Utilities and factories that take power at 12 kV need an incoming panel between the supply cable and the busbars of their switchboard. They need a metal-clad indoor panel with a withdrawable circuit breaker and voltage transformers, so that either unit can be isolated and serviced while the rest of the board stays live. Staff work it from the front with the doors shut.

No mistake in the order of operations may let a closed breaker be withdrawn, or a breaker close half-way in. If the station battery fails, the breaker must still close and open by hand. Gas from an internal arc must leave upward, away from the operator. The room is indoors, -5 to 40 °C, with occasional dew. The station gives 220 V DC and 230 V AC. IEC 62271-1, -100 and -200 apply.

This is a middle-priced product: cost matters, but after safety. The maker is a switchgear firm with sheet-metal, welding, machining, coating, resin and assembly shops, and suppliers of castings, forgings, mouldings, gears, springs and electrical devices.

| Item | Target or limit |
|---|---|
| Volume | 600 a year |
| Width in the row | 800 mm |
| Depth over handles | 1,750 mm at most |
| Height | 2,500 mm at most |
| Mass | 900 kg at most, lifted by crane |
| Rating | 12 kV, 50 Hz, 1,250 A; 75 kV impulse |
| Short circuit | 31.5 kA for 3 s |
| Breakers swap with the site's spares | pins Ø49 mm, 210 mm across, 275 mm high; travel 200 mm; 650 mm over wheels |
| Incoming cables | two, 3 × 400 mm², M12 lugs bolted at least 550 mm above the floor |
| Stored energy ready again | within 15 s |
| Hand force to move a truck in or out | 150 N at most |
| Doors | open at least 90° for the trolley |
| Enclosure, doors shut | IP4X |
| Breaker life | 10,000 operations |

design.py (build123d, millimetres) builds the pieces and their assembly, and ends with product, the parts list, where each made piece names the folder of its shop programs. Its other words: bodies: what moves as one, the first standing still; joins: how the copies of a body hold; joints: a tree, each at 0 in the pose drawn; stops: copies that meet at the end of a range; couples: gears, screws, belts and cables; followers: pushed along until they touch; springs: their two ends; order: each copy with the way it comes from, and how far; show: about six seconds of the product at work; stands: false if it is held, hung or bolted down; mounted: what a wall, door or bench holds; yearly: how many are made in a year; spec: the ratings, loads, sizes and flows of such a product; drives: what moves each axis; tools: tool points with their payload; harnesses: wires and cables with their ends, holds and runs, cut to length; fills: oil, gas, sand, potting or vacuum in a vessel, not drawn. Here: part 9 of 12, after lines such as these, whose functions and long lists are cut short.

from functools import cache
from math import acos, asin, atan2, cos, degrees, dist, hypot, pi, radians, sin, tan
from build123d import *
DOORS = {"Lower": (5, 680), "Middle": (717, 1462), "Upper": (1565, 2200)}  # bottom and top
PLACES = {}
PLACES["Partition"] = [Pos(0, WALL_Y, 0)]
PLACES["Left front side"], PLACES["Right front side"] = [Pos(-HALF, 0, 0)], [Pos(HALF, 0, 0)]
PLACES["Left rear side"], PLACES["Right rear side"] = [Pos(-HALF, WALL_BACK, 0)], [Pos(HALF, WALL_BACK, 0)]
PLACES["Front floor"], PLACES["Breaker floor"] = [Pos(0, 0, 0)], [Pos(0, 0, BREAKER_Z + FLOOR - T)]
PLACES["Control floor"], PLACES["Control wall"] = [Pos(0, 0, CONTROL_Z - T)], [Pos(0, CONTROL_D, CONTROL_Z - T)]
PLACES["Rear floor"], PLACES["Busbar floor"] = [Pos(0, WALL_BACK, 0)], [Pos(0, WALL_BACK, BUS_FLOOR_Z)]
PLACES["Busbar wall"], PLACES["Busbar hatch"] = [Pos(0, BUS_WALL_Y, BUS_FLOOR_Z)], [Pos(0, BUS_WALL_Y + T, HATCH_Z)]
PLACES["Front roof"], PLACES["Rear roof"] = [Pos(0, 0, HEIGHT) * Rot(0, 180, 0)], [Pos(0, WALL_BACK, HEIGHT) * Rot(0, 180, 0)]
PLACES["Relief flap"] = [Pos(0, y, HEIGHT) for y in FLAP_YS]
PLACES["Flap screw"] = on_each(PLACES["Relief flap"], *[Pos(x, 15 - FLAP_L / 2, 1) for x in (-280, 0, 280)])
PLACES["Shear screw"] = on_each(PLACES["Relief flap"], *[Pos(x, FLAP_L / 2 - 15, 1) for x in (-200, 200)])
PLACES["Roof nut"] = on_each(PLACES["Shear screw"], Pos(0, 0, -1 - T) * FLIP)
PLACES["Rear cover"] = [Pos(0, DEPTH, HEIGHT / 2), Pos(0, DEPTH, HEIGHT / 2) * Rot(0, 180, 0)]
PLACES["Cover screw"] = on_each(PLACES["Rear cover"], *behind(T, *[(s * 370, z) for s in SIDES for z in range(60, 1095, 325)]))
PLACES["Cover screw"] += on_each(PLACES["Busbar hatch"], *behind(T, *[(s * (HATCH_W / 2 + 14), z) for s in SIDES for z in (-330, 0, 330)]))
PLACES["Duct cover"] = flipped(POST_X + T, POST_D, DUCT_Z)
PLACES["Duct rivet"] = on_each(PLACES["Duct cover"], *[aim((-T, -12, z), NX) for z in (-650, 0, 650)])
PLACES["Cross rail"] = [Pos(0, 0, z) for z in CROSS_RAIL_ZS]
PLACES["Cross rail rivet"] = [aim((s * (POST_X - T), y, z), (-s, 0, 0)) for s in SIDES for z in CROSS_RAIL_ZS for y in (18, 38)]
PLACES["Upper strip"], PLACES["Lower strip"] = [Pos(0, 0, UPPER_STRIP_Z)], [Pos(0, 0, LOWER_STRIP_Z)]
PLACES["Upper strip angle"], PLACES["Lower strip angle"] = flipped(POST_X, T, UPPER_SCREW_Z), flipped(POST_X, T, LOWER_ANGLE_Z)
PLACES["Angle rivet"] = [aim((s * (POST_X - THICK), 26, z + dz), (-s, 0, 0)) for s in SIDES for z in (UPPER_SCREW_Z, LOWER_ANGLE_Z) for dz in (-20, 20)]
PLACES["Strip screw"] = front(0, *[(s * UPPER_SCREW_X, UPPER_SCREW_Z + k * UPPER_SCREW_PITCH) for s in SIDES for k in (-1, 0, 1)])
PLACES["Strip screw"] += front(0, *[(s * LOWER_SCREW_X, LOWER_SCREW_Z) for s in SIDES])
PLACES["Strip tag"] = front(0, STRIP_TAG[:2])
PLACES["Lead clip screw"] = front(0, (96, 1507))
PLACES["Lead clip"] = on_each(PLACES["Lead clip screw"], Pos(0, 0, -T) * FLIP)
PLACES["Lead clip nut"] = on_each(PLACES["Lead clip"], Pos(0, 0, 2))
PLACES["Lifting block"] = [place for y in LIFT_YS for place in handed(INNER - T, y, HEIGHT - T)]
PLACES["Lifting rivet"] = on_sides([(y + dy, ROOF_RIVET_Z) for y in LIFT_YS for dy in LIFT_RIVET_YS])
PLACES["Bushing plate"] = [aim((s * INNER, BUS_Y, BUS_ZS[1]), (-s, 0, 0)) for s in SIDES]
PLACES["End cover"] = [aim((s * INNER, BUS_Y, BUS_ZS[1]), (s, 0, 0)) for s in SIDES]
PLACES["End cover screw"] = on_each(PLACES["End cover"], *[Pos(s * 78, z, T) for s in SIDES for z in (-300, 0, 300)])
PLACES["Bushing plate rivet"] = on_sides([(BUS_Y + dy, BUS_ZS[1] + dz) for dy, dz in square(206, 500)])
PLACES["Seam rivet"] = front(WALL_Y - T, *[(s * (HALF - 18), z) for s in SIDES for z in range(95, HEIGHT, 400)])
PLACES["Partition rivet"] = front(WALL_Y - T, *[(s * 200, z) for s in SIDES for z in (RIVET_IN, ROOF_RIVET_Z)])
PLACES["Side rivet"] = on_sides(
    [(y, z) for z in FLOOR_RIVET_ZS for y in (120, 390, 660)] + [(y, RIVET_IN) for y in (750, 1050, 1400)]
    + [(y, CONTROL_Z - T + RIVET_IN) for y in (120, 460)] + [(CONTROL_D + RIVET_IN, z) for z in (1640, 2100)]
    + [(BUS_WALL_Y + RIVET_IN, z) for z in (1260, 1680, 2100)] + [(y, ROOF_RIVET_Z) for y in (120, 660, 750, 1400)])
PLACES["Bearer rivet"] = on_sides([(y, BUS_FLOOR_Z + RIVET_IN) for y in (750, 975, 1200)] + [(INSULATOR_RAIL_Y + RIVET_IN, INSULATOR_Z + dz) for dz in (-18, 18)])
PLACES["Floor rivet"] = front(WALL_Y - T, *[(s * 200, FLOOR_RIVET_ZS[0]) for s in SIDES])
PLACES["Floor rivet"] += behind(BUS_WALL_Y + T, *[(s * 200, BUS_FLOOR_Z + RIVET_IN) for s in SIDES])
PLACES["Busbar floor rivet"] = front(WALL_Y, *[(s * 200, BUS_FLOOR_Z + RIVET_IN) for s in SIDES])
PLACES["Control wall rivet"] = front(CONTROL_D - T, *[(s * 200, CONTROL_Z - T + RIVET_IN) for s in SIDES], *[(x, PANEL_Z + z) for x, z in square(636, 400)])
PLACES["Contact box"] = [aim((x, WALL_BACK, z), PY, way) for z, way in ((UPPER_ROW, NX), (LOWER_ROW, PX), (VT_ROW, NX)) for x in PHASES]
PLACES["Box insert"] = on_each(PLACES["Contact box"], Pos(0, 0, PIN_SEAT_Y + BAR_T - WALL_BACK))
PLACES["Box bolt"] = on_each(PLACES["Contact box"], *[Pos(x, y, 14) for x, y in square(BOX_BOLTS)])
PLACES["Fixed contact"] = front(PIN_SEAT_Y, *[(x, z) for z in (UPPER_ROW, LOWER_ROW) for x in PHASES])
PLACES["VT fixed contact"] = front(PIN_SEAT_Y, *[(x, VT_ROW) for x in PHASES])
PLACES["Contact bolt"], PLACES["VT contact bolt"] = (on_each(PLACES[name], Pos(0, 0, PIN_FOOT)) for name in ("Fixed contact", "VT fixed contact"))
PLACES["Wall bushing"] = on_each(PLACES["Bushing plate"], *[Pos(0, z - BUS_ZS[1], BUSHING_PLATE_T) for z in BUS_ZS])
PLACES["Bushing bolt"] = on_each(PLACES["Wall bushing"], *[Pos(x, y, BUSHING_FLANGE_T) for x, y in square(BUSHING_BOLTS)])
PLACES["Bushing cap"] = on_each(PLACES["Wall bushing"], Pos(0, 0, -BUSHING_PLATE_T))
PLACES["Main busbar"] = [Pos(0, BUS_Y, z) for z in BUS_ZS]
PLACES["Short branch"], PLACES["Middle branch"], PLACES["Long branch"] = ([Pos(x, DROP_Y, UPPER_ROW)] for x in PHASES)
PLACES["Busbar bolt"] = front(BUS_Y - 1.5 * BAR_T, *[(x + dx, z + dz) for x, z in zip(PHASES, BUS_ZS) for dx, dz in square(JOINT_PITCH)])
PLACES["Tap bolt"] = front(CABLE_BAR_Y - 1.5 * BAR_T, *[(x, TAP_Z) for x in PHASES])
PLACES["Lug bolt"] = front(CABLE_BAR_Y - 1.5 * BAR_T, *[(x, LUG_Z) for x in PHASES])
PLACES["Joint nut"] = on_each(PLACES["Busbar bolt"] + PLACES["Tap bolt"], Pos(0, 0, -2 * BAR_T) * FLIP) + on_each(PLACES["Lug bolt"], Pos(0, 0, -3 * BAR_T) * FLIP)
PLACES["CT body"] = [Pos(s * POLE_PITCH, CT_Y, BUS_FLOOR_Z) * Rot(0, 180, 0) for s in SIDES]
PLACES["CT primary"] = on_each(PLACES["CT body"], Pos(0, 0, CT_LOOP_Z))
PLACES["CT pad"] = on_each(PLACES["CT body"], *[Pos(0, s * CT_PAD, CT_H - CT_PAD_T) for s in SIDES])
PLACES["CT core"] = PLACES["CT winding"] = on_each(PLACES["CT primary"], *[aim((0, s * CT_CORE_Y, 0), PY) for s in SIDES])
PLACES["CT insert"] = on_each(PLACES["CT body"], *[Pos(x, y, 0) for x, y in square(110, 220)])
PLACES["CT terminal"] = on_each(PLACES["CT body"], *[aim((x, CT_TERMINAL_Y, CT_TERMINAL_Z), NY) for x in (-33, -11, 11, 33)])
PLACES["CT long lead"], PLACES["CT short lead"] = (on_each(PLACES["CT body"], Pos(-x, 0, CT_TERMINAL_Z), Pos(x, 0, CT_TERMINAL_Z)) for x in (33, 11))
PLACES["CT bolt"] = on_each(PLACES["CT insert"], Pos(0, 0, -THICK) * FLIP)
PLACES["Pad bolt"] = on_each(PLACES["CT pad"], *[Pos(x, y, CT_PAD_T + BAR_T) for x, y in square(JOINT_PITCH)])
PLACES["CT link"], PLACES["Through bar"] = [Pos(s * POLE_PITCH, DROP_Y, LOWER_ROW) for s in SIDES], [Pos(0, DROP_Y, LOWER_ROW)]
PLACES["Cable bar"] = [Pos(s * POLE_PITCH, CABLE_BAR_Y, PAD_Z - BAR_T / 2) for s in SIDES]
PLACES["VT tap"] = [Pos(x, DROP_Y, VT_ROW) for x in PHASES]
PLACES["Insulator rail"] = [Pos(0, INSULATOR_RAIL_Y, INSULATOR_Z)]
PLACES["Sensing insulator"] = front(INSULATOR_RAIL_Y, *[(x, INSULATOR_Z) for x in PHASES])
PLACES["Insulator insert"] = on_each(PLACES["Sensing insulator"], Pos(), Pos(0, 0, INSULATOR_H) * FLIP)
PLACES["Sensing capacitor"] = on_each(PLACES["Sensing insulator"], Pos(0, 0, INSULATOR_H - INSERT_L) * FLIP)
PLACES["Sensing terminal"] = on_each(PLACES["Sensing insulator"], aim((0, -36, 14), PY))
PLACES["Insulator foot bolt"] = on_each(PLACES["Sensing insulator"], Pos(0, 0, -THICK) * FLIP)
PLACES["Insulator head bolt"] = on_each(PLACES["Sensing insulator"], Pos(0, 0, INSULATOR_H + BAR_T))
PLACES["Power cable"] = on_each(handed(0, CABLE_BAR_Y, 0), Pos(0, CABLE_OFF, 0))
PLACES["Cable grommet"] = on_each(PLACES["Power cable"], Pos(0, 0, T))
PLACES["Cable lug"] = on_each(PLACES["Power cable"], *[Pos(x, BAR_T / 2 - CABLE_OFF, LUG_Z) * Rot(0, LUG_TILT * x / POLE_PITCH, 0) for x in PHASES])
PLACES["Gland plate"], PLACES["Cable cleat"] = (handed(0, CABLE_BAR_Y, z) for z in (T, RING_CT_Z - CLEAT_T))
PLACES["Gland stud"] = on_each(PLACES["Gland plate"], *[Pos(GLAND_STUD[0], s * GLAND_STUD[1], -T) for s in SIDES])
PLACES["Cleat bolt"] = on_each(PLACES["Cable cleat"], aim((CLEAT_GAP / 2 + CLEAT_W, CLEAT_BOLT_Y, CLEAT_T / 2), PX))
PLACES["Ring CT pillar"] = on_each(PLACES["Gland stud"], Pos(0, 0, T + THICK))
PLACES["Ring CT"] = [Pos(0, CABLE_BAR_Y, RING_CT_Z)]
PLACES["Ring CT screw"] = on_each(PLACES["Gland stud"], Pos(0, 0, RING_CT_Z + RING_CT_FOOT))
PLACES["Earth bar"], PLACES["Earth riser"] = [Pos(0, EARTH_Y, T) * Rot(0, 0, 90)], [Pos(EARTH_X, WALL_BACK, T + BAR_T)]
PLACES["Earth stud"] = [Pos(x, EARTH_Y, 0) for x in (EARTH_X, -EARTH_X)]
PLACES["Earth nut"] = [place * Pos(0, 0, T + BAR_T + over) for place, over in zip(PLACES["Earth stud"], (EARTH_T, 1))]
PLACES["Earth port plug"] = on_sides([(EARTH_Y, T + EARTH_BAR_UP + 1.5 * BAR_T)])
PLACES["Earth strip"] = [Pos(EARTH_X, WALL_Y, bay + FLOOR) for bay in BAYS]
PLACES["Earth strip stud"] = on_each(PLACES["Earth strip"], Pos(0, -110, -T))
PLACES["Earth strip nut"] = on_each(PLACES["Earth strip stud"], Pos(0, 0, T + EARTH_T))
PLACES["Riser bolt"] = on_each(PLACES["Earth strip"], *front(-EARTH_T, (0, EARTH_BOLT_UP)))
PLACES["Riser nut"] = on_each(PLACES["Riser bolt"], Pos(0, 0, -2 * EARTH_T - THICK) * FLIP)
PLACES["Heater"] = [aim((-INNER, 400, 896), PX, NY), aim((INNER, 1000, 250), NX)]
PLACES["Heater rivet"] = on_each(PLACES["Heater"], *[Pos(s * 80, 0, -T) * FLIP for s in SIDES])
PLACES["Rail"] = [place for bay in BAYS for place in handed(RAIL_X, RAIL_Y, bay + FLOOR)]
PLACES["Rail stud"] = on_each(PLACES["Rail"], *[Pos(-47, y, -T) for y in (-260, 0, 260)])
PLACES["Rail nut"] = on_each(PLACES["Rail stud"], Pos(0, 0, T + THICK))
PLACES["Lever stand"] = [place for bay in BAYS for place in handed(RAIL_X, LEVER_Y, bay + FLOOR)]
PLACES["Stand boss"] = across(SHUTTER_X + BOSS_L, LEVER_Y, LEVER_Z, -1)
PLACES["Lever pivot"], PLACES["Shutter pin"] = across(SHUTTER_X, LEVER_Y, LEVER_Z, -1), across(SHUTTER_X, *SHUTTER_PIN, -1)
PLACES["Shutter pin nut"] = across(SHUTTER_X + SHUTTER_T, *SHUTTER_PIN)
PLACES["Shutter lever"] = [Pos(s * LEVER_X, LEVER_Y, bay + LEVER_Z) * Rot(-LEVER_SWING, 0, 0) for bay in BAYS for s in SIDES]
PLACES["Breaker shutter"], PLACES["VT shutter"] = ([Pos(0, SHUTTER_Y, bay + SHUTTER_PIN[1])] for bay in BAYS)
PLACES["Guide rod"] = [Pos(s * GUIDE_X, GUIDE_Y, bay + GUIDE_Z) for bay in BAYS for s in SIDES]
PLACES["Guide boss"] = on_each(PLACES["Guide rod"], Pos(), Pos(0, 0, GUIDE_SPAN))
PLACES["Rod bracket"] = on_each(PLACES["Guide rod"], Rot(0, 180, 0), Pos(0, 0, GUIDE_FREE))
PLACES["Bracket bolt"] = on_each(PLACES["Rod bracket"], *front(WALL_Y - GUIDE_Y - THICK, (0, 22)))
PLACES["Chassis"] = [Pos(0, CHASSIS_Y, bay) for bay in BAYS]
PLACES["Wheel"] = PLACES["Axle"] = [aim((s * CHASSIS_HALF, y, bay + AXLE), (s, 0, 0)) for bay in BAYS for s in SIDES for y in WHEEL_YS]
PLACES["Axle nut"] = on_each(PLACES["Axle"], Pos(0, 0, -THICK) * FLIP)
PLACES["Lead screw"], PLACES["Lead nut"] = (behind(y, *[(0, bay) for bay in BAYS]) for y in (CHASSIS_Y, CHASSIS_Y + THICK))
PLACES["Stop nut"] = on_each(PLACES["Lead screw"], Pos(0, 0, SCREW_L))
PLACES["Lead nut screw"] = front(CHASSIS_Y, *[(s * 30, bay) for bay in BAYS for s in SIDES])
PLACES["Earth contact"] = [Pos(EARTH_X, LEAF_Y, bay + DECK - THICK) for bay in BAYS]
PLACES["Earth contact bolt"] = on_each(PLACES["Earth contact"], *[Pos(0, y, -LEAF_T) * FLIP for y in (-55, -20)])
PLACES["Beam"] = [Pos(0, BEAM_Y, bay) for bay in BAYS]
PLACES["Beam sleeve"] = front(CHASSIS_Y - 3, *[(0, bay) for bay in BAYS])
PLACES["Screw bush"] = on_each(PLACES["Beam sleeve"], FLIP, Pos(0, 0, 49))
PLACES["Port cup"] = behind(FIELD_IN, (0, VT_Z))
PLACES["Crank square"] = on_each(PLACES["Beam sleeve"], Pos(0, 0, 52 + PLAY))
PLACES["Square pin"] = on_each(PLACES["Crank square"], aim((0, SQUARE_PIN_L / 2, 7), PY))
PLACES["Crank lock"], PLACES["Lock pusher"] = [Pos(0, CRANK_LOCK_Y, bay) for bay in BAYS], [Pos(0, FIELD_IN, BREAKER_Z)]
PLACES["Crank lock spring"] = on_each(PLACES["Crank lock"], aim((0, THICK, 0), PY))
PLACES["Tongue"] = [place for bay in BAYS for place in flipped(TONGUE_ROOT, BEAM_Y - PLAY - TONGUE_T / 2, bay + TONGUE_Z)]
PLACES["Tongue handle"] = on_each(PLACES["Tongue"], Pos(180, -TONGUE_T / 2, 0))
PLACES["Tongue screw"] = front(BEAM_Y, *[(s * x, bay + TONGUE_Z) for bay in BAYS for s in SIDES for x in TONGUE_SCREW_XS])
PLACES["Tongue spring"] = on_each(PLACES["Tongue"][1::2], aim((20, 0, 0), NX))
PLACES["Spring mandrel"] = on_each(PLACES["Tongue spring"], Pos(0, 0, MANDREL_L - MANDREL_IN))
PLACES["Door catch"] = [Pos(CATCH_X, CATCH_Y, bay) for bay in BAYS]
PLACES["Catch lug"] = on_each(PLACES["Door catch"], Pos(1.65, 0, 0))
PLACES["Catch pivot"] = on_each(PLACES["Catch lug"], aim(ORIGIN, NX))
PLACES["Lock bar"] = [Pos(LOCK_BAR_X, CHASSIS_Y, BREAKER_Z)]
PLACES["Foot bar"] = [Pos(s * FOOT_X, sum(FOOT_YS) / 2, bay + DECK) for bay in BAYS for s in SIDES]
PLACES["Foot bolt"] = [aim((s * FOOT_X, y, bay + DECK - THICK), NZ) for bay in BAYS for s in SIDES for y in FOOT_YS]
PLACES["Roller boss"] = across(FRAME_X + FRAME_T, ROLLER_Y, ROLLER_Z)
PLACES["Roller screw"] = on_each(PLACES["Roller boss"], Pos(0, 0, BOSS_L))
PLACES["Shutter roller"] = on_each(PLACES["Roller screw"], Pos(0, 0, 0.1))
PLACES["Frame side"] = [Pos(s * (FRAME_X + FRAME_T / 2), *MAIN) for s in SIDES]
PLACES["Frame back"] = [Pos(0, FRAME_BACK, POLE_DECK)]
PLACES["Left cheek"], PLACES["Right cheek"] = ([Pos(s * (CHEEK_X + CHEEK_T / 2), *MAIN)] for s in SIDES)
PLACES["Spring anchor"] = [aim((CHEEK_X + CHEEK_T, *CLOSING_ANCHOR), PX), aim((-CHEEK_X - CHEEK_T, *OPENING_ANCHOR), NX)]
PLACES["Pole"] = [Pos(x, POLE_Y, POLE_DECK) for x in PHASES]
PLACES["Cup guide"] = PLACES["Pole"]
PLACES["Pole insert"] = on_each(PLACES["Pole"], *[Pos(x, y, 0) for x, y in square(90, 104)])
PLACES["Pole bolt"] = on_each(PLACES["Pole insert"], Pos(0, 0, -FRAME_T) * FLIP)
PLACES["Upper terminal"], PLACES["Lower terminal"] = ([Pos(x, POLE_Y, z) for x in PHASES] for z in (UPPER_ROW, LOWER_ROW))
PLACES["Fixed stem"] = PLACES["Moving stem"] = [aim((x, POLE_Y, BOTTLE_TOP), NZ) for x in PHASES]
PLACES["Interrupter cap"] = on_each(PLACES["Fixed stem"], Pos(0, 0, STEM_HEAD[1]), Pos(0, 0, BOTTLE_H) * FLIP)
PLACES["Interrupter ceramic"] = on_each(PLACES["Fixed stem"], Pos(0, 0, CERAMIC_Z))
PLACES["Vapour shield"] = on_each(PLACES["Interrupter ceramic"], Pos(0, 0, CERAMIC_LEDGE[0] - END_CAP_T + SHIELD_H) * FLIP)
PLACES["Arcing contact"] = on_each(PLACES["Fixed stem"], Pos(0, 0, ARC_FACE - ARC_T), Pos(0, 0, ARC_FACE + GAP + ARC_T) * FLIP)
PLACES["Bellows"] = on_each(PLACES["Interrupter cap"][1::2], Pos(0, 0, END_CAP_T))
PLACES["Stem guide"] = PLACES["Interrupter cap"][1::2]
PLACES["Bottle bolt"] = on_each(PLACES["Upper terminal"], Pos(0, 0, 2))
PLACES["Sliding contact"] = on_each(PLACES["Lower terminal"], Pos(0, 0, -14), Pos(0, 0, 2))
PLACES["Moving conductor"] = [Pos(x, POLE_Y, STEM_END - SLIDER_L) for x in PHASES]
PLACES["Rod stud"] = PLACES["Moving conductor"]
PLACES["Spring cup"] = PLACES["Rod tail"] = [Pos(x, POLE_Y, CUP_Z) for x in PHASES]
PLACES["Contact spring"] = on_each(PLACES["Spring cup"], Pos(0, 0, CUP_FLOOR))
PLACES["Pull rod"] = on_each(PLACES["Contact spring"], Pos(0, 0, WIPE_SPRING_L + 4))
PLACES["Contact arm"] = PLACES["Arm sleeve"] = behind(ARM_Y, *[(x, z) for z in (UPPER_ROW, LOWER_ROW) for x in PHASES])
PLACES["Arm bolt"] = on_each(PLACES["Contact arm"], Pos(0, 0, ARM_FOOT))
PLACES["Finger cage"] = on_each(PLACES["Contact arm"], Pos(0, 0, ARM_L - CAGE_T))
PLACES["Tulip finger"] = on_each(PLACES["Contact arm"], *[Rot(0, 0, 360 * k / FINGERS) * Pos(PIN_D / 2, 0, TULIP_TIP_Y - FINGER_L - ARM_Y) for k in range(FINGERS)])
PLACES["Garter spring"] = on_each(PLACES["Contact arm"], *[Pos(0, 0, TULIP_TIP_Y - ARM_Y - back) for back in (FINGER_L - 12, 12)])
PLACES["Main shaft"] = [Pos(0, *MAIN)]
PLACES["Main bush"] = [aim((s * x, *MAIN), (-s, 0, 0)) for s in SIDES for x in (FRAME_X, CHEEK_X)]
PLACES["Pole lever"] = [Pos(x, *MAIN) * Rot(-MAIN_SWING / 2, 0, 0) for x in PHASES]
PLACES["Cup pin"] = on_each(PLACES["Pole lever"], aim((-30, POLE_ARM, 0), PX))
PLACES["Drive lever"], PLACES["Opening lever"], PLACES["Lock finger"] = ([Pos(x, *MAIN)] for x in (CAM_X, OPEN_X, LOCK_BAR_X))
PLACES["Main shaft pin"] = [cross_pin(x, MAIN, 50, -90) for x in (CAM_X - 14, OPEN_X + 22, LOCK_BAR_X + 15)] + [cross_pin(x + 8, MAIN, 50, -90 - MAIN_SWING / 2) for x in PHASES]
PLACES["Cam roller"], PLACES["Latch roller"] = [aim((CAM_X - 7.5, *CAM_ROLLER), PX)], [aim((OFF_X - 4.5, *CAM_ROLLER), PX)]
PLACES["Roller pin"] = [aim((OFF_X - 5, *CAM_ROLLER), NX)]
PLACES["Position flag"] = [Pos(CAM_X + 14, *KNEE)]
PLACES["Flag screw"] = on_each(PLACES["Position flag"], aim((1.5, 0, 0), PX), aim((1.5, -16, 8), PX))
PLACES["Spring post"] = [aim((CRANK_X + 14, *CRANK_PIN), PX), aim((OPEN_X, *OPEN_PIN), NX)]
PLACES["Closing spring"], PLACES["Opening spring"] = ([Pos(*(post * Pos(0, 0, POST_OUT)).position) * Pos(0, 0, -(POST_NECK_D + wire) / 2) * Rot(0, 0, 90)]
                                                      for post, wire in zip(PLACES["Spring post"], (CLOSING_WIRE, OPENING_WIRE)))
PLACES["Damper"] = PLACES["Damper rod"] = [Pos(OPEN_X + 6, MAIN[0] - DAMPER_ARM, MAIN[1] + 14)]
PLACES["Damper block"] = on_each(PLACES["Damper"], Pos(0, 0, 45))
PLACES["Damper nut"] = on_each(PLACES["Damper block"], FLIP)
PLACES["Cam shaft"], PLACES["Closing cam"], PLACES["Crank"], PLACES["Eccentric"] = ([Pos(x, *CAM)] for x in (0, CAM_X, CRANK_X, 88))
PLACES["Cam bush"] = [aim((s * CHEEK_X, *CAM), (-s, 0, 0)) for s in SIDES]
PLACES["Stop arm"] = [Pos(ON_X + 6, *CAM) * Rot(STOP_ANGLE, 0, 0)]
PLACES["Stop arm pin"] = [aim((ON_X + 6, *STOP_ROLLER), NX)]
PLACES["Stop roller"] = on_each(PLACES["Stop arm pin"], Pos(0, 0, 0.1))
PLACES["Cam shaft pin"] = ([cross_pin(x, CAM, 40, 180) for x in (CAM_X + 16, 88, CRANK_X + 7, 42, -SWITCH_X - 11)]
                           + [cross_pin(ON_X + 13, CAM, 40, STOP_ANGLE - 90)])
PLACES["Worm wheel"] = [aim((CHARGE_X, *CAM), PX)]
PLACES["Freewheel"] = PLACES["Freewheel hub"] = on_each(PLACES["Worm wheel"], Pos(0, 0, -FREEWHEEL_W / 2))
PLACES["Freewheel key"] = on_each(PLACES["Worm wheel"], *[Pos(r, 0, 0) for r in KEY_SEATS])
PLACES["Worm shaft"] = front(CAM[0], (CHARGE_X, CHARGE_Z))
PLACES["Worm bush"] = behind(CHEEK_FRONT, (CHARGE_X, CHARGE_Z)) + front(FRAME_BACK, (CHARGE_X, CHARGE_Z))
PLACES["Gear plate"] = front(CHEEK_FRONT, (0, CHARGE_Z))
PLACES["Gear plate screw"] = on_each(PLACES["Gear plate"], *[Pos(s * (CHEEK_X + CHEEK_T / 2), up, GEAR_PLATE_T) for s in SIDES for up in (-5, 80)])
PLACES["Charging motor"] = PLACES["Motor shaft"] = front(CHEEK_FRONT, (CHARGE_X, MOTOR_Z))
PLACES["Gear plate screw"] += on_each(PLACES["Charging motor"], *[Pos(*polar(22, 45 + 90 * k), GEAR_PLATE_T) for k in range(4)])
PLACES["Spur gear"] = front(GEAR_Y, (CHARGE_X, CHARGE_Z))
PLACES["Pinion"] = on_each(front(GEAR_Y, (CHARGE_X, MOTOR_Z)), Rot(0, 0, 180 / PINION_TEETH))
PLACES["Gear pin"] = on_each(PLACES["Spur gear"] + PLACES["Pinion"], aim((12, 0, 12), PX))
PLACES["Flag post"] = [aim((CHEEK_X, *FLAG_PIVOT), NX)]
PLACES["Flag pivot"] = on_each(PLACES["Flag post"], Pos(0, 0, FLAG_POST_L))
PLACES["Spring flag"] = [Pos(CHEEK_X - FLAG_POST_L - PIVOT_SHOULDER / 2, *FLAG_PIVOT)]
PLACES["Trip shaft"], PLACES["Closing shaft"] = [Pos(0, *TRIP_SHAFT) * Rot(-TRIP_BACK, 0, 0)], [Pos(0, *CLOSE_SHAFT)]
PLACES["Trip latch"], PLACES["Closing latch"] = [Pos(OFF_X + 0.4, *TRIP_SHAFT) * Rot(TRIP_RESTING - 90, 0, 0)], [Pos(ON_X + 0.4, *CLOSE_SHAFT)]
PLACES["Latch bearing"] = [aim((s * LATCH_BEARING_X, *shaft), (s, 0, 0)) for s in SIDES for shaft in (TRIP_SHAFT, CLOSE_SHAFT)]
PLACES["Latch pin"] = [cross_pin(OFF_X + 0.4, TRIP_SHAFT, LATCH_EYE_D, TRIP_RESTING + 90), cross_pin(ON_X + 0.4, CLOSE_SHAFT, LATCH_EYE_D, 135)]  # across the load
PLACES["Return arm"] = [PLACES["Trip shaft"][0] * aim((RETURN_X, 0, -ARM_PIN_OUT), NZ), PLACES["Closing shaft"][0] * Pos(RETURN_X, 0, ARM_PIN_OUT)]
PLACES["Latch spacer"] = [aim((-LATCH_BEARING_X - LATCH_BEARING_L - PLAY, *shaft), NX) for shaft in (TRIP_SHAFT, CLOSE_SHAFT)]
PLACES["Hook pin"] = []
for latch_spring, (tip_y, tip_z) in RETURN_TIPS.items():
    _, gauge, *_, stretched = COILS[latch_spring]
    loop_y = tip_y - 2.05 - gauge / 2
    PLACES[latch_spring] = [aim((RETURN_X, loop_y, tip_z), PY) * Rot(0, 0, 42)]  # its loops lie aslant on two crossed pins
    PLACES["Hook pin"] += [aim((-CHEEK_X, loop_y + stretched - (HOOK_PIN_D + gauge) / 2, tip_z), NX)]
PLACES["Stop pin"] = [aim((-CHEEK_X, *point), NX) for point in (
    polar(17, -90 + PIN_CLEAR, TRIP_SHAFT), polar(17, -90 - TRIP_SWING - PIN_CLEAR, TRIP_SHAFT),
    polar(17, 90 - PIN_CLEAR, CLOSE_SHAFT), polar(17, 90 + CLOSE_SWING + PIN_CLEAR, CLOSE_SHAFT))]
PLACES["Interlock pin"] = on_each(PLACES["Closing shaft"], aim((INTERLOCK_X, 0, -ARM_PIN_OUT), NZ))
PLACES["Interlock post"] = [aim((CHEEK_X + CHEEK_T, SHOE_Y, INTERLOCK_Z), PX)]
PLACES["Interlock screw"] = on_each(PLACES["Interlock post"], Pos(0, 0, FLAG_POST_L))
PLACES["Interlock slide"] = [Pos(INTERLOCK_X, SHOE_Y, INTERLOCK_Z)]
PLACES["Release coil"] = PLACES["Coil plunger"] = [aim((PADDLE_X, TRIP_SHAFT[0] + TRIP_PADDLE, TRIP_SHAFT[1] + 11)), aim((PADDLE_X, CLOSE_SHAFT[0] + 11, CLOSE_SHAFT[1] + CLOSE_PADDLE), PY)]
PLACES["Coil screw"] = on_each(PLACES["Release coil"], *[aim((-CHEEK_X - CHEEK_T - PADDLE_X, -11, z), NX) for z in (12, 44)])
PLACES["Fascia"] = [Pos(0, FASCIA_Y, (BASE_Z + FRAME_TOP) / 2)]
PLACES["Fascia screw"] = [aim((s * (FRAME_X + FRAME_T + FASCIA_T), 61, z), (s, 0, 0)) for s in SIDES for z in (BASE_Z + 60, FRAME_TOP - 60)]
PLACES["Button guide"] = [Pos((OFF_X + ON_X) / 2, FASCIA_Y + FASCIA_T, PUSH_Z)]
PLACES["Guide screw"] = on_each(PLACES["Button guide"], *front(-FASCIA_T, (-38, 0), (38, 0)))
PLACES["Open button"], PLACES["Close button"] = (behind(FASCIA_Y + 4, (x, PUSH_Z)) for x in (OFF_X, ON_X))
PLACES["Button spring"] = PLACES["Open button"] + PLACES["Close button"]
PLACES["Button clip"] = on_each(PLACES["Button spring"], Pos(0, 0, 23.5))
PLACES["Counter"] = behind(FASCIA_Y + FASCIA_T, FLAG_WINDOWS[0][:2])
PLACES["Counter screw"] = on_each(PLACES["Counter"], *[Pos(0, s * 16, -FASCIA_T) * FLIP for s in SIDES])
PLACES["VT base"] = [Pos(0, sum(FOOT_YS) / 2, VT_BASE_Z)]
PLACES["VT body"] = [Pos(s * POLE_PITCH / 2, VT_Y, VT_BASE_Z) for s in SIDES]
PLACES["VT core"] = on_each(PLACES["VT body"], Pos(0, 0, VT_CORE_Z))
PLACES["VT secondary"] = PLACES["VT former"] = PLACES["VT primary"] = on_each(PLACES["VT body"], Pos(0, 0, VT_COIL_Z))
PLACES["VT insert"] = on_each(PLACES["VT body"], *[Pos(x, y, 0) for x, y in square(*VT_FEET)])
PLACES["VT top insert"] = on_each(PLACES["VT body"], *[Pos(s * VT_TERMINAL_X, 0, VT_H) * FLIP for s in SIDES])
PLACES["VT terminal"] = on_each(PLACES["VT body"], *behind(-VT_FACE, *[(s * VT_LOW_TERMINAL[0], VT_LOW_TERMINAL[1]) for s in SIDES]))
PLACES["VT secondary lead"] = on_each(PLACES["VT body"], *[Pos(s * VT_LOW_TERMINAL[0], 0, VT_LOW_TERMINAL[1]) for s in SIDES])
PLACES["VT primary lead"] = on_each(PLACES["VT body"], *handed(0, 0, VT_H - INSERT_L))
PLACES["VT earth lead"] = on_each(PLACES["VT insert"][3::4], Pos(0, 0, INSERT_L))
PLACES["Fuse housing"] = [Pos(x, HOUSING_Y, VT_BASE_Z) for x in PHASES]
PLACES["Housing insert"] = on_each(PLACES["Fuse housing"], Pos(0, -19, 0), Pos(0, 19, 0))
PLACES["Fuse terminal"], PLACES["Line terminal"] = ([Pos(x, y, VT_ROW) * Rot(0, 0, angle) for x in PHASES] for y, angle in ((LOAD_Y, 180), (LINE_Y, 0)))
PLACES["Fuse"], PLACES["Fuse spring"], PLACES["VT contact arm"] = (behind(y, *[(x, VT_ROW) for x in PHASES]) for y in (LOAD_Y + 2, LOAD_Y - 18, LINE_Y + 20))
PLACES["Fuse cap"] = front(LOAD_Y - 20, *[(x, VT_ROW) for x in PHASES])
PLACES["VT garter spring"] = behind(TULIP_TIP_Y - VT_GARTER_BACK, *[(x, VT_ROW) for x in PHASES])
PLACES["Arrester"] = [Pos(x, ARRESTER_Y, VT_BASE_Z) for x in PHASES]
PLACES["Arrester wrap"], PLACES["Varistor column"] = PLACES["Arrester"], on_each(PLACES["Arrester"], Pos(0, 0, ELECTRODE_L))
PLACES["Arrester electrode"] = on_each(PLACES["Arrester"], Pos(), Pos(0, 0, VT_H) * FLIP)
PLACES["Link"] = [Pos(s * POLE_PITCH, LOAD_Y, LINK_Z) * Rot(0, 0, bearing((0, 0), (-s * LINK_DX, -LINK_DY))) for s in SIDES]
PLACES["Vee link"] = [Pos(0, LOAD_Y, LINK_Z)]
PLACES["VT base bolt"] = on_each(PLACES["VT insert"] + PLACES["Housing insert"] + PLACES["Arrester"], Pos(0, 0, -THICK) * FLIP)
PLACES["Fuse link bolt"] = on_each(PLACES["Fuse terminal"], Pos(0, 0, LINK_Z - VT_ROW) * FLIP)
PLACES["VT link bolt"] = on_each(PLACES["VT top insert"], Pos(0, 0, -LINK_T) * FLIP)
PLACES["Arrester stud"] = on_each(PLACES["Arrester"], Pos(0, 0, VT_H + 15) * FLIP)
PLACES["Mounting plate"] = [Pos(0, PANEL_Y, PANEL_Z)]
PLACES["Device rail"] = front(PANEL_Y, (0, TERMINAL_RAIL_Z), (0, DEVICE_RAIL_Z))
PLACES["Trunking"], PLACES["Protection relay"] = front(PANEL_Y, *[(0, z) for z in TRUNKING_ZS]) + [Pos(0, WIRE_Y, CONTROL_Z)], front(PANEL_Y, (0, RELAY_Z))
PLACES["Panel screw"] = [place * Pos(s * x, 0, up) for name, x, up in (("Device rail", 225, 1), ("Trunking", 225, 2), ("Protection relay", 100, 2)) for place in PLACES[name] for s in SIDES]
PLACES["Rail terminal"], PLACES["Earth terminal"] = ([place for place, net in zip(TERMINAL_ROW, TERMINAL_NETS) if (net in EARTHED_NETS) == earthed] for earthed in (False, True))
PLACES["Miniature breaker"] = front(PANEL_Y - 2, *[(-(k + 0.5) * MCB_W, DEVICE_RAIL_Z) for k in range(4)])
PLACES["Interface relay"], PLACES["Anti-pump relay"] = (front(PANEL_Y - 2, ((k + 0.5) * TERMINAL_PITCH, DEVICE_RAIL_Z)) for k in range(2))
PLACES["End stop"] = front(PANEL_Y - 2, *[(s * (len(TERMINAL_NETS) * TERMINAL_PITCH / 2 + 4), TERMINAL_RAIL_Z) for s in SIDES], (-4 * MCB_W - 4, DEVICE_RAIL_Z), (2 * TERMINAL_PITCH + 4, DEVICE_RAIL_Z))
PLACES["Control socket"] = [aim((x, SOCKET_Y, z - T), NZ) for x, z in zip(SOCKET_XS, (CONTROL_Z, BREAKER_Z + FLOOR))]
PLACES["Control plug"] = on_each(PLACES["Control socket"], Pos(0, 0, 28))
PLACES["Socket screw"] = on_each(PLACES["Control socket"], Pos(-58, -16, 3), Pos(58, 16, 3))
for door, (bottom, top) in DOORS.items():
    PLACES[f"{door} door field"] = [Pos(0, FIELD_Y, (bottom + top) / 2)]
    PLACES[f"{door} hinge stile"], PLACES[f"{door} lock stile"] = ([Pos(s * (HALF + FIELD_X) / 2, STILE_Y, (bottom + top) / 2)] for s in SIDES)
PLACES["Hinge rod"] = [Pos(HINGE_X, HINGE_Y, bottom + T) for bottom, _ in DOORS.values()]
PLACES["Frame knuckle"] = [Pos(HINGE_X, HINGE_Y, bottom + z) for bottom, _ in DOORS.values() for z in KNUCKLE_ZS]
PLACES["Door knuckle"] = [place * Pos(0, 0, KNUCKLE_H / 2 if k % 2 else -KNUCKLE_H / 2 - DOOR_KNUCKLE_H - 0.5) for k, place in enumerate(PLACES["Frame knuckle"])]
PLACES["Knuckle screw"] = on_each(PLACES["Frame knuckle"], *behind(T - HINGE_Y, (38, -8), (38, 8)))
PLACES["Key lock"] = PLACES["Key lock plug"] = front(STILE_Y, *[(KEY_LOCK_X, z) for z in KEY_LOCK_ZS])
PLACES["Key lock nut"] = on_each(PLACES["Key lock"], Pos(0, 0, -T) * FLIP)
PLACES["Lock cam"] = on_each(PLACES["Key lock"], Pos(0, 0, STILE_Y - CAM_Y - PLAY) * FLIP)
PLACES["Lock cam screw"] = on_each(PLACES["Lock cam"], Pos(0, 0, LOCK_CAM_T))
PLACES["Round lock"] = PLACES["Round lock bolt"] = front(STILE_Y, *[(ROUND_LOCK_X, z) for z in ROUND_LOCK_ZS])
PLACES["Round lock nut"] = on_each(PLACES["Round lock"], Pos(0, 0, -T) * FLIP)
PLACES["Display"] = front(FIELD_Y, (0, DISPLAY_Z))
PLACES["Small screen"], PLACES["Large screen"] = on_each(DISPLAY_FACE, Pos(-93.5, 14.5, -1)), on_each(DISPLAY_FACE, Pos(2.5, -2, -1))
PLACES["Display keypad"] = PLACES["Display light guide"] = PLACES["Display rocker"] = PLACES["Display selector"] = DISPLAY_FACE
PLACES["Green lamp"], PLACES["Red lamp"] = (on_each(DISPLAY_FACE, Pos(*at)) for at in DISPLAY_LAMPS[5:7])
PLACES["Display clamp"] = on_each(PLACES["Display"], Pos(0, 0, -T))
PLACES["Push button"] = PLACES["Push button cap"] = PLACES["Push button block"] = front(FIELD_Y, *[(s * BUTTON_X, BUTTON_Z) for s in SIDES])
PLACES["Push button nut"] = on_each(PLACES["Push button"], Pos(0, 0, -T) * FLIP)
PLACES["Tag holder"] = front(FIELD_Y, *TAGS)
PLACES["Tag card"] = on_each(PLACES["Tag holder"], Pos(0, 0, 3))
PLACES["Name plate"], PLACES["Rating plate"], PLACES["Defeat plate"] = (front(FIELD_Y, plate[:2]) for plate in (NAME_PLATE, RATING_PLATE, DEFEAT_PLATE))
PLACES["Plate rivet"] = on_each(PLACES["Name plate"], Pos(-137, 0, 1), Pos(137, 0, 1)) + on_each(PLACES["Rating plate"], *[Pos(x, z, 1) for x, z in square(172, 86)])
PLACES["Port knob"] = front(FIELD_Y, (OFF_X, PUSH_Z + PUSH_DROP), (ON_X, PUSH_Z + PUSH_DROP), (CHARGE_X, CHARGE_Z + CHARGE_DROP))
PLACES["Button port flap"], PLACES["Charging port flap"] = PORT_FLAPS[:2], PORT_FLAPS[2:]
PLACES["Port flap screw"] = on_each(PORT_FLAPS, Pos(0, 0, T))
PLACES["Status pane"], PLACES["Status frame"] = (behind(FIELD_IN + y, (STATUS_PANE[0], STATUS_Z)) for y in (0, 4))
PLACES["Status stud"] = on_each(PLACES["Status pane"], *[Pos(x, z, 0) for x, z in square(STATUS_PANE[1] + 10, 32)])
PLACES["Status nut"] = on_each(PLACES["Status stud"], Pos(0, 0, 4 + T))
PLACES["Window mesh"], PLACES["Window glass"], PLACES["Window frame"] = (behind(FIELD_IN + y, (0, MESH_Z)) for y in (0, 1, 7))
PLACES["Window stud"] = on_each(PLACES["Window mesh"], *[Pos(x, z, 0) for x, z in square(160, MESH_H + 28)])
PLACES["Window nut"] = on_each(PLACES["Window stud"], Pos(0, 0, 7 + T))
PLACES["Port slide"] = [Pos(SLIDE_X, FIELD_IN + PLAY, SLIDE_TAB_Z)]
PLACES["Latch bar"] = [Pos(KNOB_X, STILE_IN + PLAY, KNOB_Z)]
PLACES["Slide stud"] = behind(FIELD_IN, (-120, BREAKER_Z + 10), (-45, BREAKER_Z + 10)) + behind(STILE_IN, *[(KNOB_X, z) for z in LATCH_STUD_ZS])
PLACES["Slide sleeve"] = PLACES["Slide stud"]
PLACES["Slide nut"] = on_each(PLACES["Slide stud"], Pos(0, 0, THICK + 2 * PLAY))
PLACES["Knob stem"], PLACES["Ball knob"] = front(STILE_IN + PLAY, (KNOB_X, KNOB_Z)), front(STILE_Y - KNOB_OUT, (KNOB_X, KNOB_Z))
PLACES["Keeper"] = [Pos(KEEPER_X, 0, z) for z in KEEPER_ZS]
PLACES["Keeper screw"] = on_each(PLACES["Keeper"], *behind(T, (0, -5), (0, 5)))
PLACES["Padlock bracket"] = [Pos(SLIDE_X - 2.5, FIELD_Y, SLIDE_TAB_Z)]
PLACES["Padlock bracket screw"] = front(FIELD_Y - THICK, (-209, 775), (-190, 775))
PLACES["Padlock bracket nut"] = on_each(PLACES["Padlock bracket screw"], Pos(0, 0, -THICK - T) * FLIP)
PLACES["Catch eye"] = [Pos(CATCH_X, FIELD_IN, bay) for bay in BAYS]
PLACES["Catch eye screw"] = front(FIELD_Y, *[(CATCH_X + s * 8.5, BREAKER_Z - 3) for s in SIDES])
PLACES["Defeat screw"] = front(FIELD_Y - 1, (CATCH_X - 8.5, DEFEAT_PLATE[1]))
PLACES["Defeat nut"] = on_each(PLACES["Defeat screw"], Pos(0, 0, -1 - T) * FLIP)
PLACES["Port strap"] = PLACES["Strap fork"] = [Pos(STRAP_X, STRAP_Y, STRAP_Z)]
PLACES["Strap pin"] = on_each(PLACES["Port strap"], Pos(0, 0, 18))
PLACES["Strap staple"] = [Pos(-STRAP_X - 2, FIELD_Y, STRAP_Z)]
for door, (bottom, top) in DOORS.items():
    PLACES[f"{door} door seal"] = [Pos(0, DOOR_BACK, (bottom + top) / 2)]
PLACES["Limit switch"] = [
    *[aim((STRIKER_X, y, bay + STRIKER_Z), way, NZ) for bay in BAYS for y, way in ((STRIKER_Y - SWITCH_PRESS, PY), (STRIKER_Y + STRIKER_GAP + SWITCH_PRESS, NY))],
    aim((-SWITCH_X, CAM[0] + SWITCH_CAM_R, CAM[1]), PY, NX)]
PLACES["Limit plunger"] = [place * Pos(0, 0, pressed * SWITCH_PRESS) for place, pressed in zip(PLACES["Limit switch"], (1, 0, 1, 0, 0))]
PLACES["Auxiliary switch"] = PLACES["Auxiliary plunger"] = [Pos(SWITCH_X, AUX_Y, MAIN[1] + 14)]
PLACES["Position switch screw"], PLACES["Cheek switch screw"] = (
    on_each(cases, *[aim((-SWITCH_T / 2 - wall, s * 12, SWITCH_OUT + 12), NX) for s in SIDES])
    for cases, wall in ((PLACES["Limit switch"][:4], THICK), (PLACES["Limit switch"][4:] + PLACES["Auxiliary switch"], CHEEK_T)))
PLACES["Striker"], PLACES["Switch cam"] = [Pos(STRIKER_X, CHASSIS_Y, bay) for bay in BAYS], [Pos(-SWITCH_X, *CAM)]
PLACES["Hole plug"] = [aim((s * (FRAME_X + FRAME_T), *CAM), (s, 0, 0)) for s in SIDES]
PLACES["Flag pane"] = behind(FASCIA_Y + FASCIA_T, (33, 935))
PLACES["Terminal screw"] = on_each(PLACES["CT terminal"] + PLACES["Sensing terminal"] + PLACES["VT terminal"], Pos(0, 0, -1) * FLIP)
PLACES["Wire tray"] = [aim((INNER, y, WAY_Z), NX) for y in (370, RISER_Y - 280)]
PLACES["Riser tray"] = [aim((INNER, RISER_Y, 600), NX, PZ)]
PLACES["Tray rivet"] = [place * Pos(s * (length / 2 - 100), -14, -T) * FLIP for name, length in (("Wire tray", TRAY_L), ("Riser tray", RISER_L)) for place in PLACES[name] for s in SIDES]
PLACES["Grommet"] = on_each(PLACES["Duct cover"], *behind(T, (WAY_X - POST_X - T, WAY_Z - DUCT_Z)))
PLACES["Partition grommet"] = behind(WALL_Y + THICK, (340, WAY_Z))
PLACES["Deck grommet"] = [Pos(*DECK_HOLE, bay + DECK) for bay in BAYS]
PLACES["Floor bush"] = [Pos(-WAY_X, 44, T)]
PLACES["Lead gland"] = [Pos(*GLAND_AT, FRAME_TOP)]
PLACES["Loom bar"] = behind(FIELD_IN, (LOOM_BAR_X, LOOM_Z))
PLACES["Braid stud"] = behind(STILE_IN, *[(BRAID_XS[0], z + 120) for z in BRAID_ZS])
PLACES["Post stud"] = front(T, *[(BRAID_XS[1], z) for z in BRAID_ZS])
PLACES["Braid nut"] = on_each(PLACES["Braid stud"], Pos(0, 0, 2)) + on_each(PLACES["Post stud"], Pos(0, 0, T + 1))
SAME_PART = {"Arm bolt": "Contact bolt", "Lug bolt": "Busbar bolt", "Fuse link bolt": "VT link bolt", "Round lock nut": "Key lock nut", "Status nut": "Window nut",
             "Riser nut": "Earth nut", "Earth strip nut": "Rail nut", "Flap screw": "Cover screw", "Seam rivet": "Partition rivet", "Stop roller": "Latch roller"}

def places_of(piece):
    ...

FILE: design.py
# ================================================================ bodies and joins
def copies(*names):
    """The name of a piece, or of one use of it, stands for all those copies."""
    numbered = lambda use: [f"{SAME_PART.get(use, use)}-{len(PLACES.get(SAME_PART.get(use), ())) + k + 1}" for k in range(len(PLACES[use]))]
    return [copy for name in names for copy in (numbered(name) if name in PLACES else [name])]


def share(k, n, *names):
    """The k-th of n even shares of each piece's copies: those of one truck, one pole or one door."""
    return [copy for name in names for size in [len(PLACES[name]) // n] for copy in copies(name)[k * size:(k + 1) * size]]


def place_of(copy):
    name, number = copy.rsplit("-", 1)
    return places_of(name)[int(number) - 1]


def point_of(copy, z=0):
    return [round(v, 3) for v in (place_of(copy) * Pos(0, 0, z)).position]


def joined(how, parts, *hosts):
    """Joins the copies of a piece to those of its hosts, in even shares."""
    parts, hosts = copies(parts) if isinstance(parts, str) else parts, copies(*hosts)
    return [[part, hosts[k * len(hosts) // len(parts)], how] for k, part in enumerate(parts)]


def pans(door):
    return f"{door} door field", f"{door} hinge stile", f"{door} lock stile"


TRUCKS, POLES, PORTS = ("breaker", "VT"), ("L1", "L2", "L3"), ("open port", "close port", "charging port")
SHUTTERS = ("Breaker shutter-1", "VT shutter-1")
SWITCHES = ("breaker test switch", "breaker service switch", "VT test switch", "VT service switch", "spring switch")
DISPLAY_PARTS = ("Display", "Small screen", "Large screen", "Display keypad", "Display light guide", "Green lamp", "Red lamp", "Display rocker",
                 "Display selector")
CHASSIS_PARTS = ("Chassis", "Axle", "Axle nut", "Lead nut", "Lead nut screw", "Earth contact", "Earth contact bolt", "Foot bar", "Foot bolt", "Roller boss", "Roller screw",
                 "Shutter roller", "Position switch screw", "Deck grommet")
CAST_IN = {
    "Contact box": ("Box insert",),
    "CT body": ("CT primary", "CT pad", "CT core", "CT winding", "CT insert", "CT terminal", "CT long lead", "CT short lead"),
    "Sensing insulator": ("Insulator insert", "Sensing capacitor", "Sensing terminal"),
    "Pole": ("Upper terminal", "Lower terminal", "Fixed stem", "Interrupter cap", "Interrupter ceramic", "Pole insert"),
    "Pull rod": ("Rod stud", "Rod tail"),
    "VT body": ("VT core", "VT secondary", "VT former", "VT primary", "VT insert", "VT top insert", "VT terminal", "VT secondary lead", "VT primary lead", "VT earth lead"),
    "Fuse housing": ("Fuse terminal", "Line terminal", "Housing insert"),
    "Arrester": ("Arrester electrode", "Arrester wrap"),
}

SIDE_RIVETED = (["Breaker floor"] * 3 + ["Front floor"] * 3 + ["Rear floor"] * 3 + ["Control floor"] * 2 + ["Control wall"] * 2 + ["Busbar wall"] * 3
                + ["Front roof"] * 2 + ["Rear roof"] * 2)
UPSET_OVER = {  # what each blind rivet's end is upset over
    "Side rivet": SIDE_RIVETED * 2, "Bearer rivet": (["Busbar floor"] * 3 + ["Insulator rail"] * 2) * 2,
    "Seam rivet": ["Left rear side", "Right rear side"], "Partition rivet": ["Rear floor", "Rear roof"] * 2,
    "Cross rail rivet": ["Left front side", "Right front side"], "Angle rivet": ["Left front side", "Right front side"],
    "Floor rivet": ["Partition", "Busbar floor"], "Busbar floor rivet": ["Busbar floor"], "Duct rivet": ["Duct cover"],
    "Control wall rivet": ["Control wall"], "Bushing plate rivet": ["Bushing plate"],
    "Lifting rivet": [f"Lifting block-{k}" for k in (1, 3, 2, 4)], "Tray rivet": ["Wire tray", "Riser tray"], "Heater rivet": ["Heater"],
    "Plate rivet": ["Upper door field", "Middle door field", "Middle door field"],
}

BODIES = {
    "frame": ["Partition-1"],
    "lower door": copies(*pans("Lower"), *share(0, 3, "Door knuckle", "Hinge rod"), "Round lock", "Round lock nut", "Window mesh", "Window glass", "Window frame", "Window stud", "Window nut",
                         "Catch eye-2", "Strap fork", "Strap pin", "Strap staple", "Port cup", "Lower door seal", "Braid stud-1", "Braid nut-1"),
    "middle door": copies(*pans("Middle"), *share(1, 3, "Door knuckle", "Hinge rod"), "Key lock-1", "Key lock nut-1", "Rating plate", *copies("Plate rivet")[2:], "Defeat plate",
                          "Defeat screw", "Defeat nut", "Status pane", "Status frame", "Status stud", "Status nut", "Slide stud", "Slide sleeve", "Slide nut",
                          "Padlock bracket", "Padlock bracket screw", "Padlock bracket nut", "Catch eye-1", "Catch eye screw", "Lock pusher", "Middle door seal", "Braid stud-2", "Braid nut-2"),
    "upper door": copies(*pans("Upper"), *share(2, 3, "Door knuckle", "Hinge rod"), "Key lock-2", "Key lock nut-2", *DISPLAY_PARTS, "Display clamp", "Push button", "Push button nut",
                         "Push button block", "Tag holder", "Tag card", "Name plate", *copies("Plate rivet")[:2], "Upper door seal", "Loom bar", "Braid stud-3", "Braid nut-3"),
    **{f"{door} lock": share(k, 2, "Key lock plug", "Lock cam", "Lock cam screw") for k, door in enumerate(("middle", "upper"))},
    "latch bar": copies("Latch bar", "Knob stem", "Ball knob"), "port slide": ["Port slide-1"], "port strap": ["Port strap-1"],
    "breaker truck": copies(*share(0, 2, *CHASSIS_PARTS), "Frame side", "Frame back", "Left cheek", "Right cheek", "Spring anchor", "Pole", *CAST_IN["Pole"], "Cup guide",
                            "Vapour shield", *copies("Arcing contact")[::2], "Bellows", "Stem guide",
                            "Pole bolt", "Bottle bolt", "Sliding contact", "Contact arm", "Arm sleeve", "Arm bolt", "Finger cage", "Tulip finger", "Garter spring",
                            "Main bush", "Cam bush", "Worm bush", "Damper", "Damper block", "Damper nut", "Gear plate", "Gear plate screw", "Charging motor",
                            "Flag post", "Flag pivot", "Stop pin", "Hook pin", "Release coil", "Coil screw", "Fascia", "Fascia screw", "Button guide", "Guide screw",
                            "Counter", "Counter screw", "Closing spring", "Opening spring", "Trip spring", "Return spring", "Button spring", "Limit switch-1", "Limit switch-2",
                            "Limit switch-5", "Auxiliary switch", "Cheek switch screw", "Hole plug", "Flag pane", "Lead gland", "Latch bearing", "Interlock post", "Interlock screw"),
    "VT truck": copies(*share(1, 2, *CHASSIS_PARTS), "VT base", "VT body", *CAST_IN["VT body"], "Fuse housing", *CAST_IN["Fuse housing"], "Fuse", "Fuse spring", "Fuse cap",
                       "VT contact arm", "Arrester", *CAST_IN["Arrester"], "Varistor column", "Link", "Vee link", "VT base bolt", "Fuse link bolt", "VT link bolt",
                       "VT garter spring", "Arrester stud", "Limit switch-3", "Limit switch-4", *copies("Terminal screw")[11:]),
    "main shaft": copies("Main shaft", "Pole lever", "Drive lever", "Opening lever", "Lock finger", "Main shaft pin", "Cam roller", "Latch roller", "Roller pin",
                         "Cup pin", "Position flag", "Flag screw", "Spring post-2"),
    "cam shaft": copies("Cam shaft", "Closing cam", "Crank", "Eccentric", "Stop arm", "Stop arm pin", "Stop roller", "Cam shaft pin", "Worm wheel", "Freewheel",
                        "Freewheel hub", "Freewheel key", "Switch cam", "Spring post-1"),
    "worm": copies("Worm shaft", "Spur gear", "Gear pin-1"), "motor": copies("Motor shaft", "Pinion", "Gear pin-2"),
    "trip latch": copies("Trip shaft", "Trip latch", "Latch pin-1", "Latch spacer-1", "Return arm-1"),
    "closing latch": copies("Closing shaft", "Closing latch", "Latch pin-2", "Latch spacer-2", "Return arm-2", "Interlock pin"),
    "trip coil": ["Coil plunger-1"], "closing coil": ["Coil plunger-2"],
    "open button": ["Open button-1", "Button clip-1"], "close button": ["Close button-1", "Button clip-2"],
    "spring flag": ["Spring flag-1"], "interlock": ["Interlock slide-1"], "damper": ["Damper rod-1"], "auxiliary switch": ["Auxiliary plunger-1"],
    **{switch: [f"Limit plunger-{k}"] for k, switch in enumerate(SWITCHES, 1)},
}
for k, (port, flap) in enumerate(zip(PORTS, copies("Button port flap", "Charging port flap"))):
    BODIES[port] = [flap, *share(k, 3, "Port knob", "Port flap screw")]
for k, pole in enumerate(POLES):
    BODIES[f"{pole} cup"] = share(k, 3, "Spring cup", "Contact spring")
    BODIES[f"{pole} contact"] = share(k, 3, "Pull rod", "Rod stud", "Rod tail", "Moving conductor", "Moving stem") + [f"Arcing contact-{2 * k + 2}"]
for k, truck in enumerate(TRUCKS):
    BODIES[f"round lock {k + 1}"], BODIES[f"push button {k + 1}"] = share(k, 2, "Round lock bolt"), share(k, 2, "Push button cap")
    BODIES[f"{truck} screw"], BODIES[f"{truck} catch"] = share(k, 2, "Lead screw", "Stop nut", "Crank square", "Square pin"), share(k, 2, "Door catch")
    BODIES[f"{truck} shutter"] = [SHUTTERS[k], *share(k, 2, "Guide boss", "Shutter pin", "Shutter pin nut")]
    BODIES[f"{truck} crank lock"] = share(k, 2, "Crank lock")
for k in range(4):
    BODIES[f"tongue {k + 1}"], BODIES[f"shutter lever {k + 1}"] = share(k, 4, "Tongue", "Tongue handle"), share(k, 4, "Shutter lever")
    BODIES[f"tongue {k + 1}"] += share(k // 2, 2, "Spring mandrel") if k % 2 else []
for k in range(8):
    BODIES[f"wheel {k + 1}"] = share(k, 8, "Wheel")

# Pivot screws, spring posts and all screws of the breaker's drive are set with thread-locking compound.
JOINS = [
    *[[host, insert, "overmould"] for casting, inserts in CAST_IN.items() for name in inserts for insert, host, _ in joined("", name, casting)],
    *[join for rivet, sheets in UPSET_OVER.items() for join in joined("stake", rivet, *sheets)],  # blind rivets, set by their mandrels
    *joined("braze", "CT pad", "CT primary"), *joined("glue", "CT core", "CT winding"),  # taped and varnished
    *joined("solder", "CT long lead", *copies("CT winding")[::2]), *joined("solder", "CT long lead", *[f"CT terminal-{k}" for k in (1, 4, 5, 8)]),
    *joined("solder", "CT short lead", *copies("CT winding")[1::2]), *joined("solder", "CT short lead", *[f"CT terminal-{k}" for k in (2, 3, 6, 7)]),
    *joined("solder", "VT secondary lead", "VT secondary"), *joined("solder", "VT secondary lead", "VT terminal"),
    *joined("solder", "Sensing capacitor", "Sensing terminal"),
    *joined("solder", "VT primary lead", "VT primary"), *joined("solder", "VT primary lead", "VT top insert"),
    *joined("solder", "VT earth lead", "VT core"), *joined("solder", "VT earth lead", *copies("VT insert")[3::4]),
    *joined("press", "Rail stud", "Breaker floor", "Front floor"),
    *joined("press", "Earth strip stud", "Breaker floor", "Front floor"), *joined("press", copies("Gland stud", "Earth stud"), "Rear floor"),
    *joined("press", "Roof nut", "Front roof", "Rear roof", "Rear roof"), *joined("press", "Bushing cap", "Wall bushing"),
    *joined("crimp", "Cable lug", "Power cable"), *joined("press", "Cable grommet", "Power cable"), *joined("glue", "Strip tag", "Upper strip"),
    *[[cleat, cable, "clamp"] for cleat in copies("Cable cleat") for cable in copies("Power cable")],
    *joined("weld", "Lever stand", "Rail"), *joined("weld", "Stand boss", "Lever stand"), *joined("weld", "Guide boss", *SHUTTERS),
    # trucks
    *joined("weld", "Beam sleeve", "Beam"), *joined("weld", "Catch lug", "Beam"), *joined("weld", "Lock bar", "Beam-1"), *joined("weld", "Tongue handle", "Tongue"),
    *joined("press", "Spring mandrel", "Tongue-2", "Tongue-4"),
    *joined("press", "Screw bush", "Beam sleeve"),
    *joined("press", "Square pin", "Crank square"), *joined("press", "Square pin", "Lead screw"),
    *joined("weld", "Foot bar", "Frame side", "VT base", "VT base"), *joined("weld", "Roller boss", "Frame side", "VT base", "VT base"),
    # breaker
    *joined("weld", copies("Frame side", "Left cheek", "Right cheek", "Damper block"), "Frame back"), *joined("weld", copies("Flag post", "Interlock post"), "Right cheek"),
    *joined("weld", "Damper block", "Left cheek"), *joined("weld", "Spring anchor", "Right cheek", "Left cheek"), *joined("weld", "Spring anchor", "Frame side-2", "Frame side-1"),
    *joined("press", "Main bush", "Frame side-1", "Left cheek", "Frame side-2", "Right cheek"), *joined("press", "Cam bush", "Left cheek", "Right cheek"),
    *joined("press", "Worm bush", "Gear plate", "Frame back"), *joined("press", copies("Stop pin", "Hook pin"), "Left cheek"),
    *joined("press", "Latch bearing", "Left cheek", "Right cheek"),
    *joined("press", "Finger cage", "Contact arm"), *joined("glue", "Arm sleeve", "Contact arm"), *joined("glue", "Arm sleeve", "Pole", "Pole"),
    *joined("press", "Cup pin", "Pole lever"),
    *joined("press", "Main shaft pin", "Main shaft"), *joined("press", "Main shaft pin", "Drive lever", "Opening lever", "Lock finger", "Pole lever"),
    *joined("press", "Cam shaft pin", "Cam shaft"), *joined("press", "Cam shaft pin", "Closing cam", "Eccentric", "Crank", "Freewheel hub", "Switch cam", "Stop arm"),
    *joined("press", "Roller pin", "Drive lever"), *joined("press", "Stop arm pin", "Stop arm"),
    *joined("glue", "Freewheel", "Worm wheel"), *joined("glue", ["Freewheel key-2"], "Worm wheel"),  # retaining compound; the keys carry the torque
    *joined("press", "Gear pin", "Spur gear", "Pinion"), *joined("press", "Gear pin", "Worm shaft", "Motor shaft"),
    *joined("press", "Latch pin", "Trip latch", "Closing latch"), *joined("press", "Latch pin", "Trip shaft", "Closing shaft"),
    *joined("press", "Return arm", "Trip shaft", "Closing shaft"), *joined("press", "Interlock pin", "Closing shaft"),
    # interrupters and arresters
    *joined("braze", "Interrupter cap", "Interrupter ceramic"), *joined("braze", "Vapour shield", "Interrupter ceramic"),
    *joined("braze", "Fixed stem", *copies("Interrupter cap")[::2]), *joined("braze", "Bellows", *copies("Interrupter cap")[1::2]),
    *joined("braze", "Fixed stem", *copies("Arcing contact")[::2]), *joined("braze", "Moving stem", *copies("Arcing contact")[1::2]),
    *joined("glue", "Stem guide", *copies("Interrupter cap")[1::2]),
    *joined("glue", "Arrester electrode", "Arrester wrap"), *joined("glue", "Varistor column", "Arrester wrap"),
    # control room
    *joined("snap", copies("Rail terminal", "Earth terminal"), "Device rail-1"),
    *joined("snap", copies("Miniature breaker", "Interface relay", "Anti-pump relay"), "Device rail-2"), *joined("snap", "End stop", "Device rail"),
    *joined("press", "Control plug", "Control socket"),
    # doors
    *[join for door in DOORS for join in joined("weld", copies(*pans(door)[1:]), pans(door)[0])],
    *joined("weld", "Door knuckle", *[pans(door)[1] for door in DOORS]), *joined("rests", "Hinge rod", *[pans(door)[1] for door in DOORS]),
    *joined("weld", "Window mesh", "Lower door field"), *joined("glue", "Window glass", "Window frame"), *joined("glue", "Status pane", "Status frame"),
    *joined("weld", copies("Window stud", "Catch eye-2", "Strap fork", "Strap staple", "Port cup"), "Lower door field"), *joined("weld", "Lock pusher", "Middle door field"),
    *joined("press", "Strap pin", "Strap fork"), *joined("weld", "Status stud", "Middle door field"), *joined("press", "Defeat nut", "Middle door field"),
    *joined("weld", "Slide stud", "Middle door field", "Middle lock stile"), *joined("weld", "Knob stem", "Latch bar"),
    *joined("snap", "Display clamp", "Display"), *joined("snap", "Push button block", "Push button"),
    *joined("glue", "Tag holder", "Upper door field"), *joined("glue", "Tag card", "Tag holder"),
    *[[f"{door} door seal-1", part, "glue"] for door in DOORS for part in copies(*pans(door))],
    # switches and the ways of the wiring
    *joined("weld", "Striker", "Beam"), *joined("snap", "Hole plug", "Frame side"), *joined("snap", "Earth port plug", "Left rear side", "Right rear side"),
    *joined("glue", "Flag pane", "Fascia"), *joined("weld", "Loom bar", "Upper door field"),
    *joined("snap", "Grommet", "Duct cover"), *joined("snap", "Partition grommet", "Partition"), *joined("snap", "Deck grommet", "Chassis"),
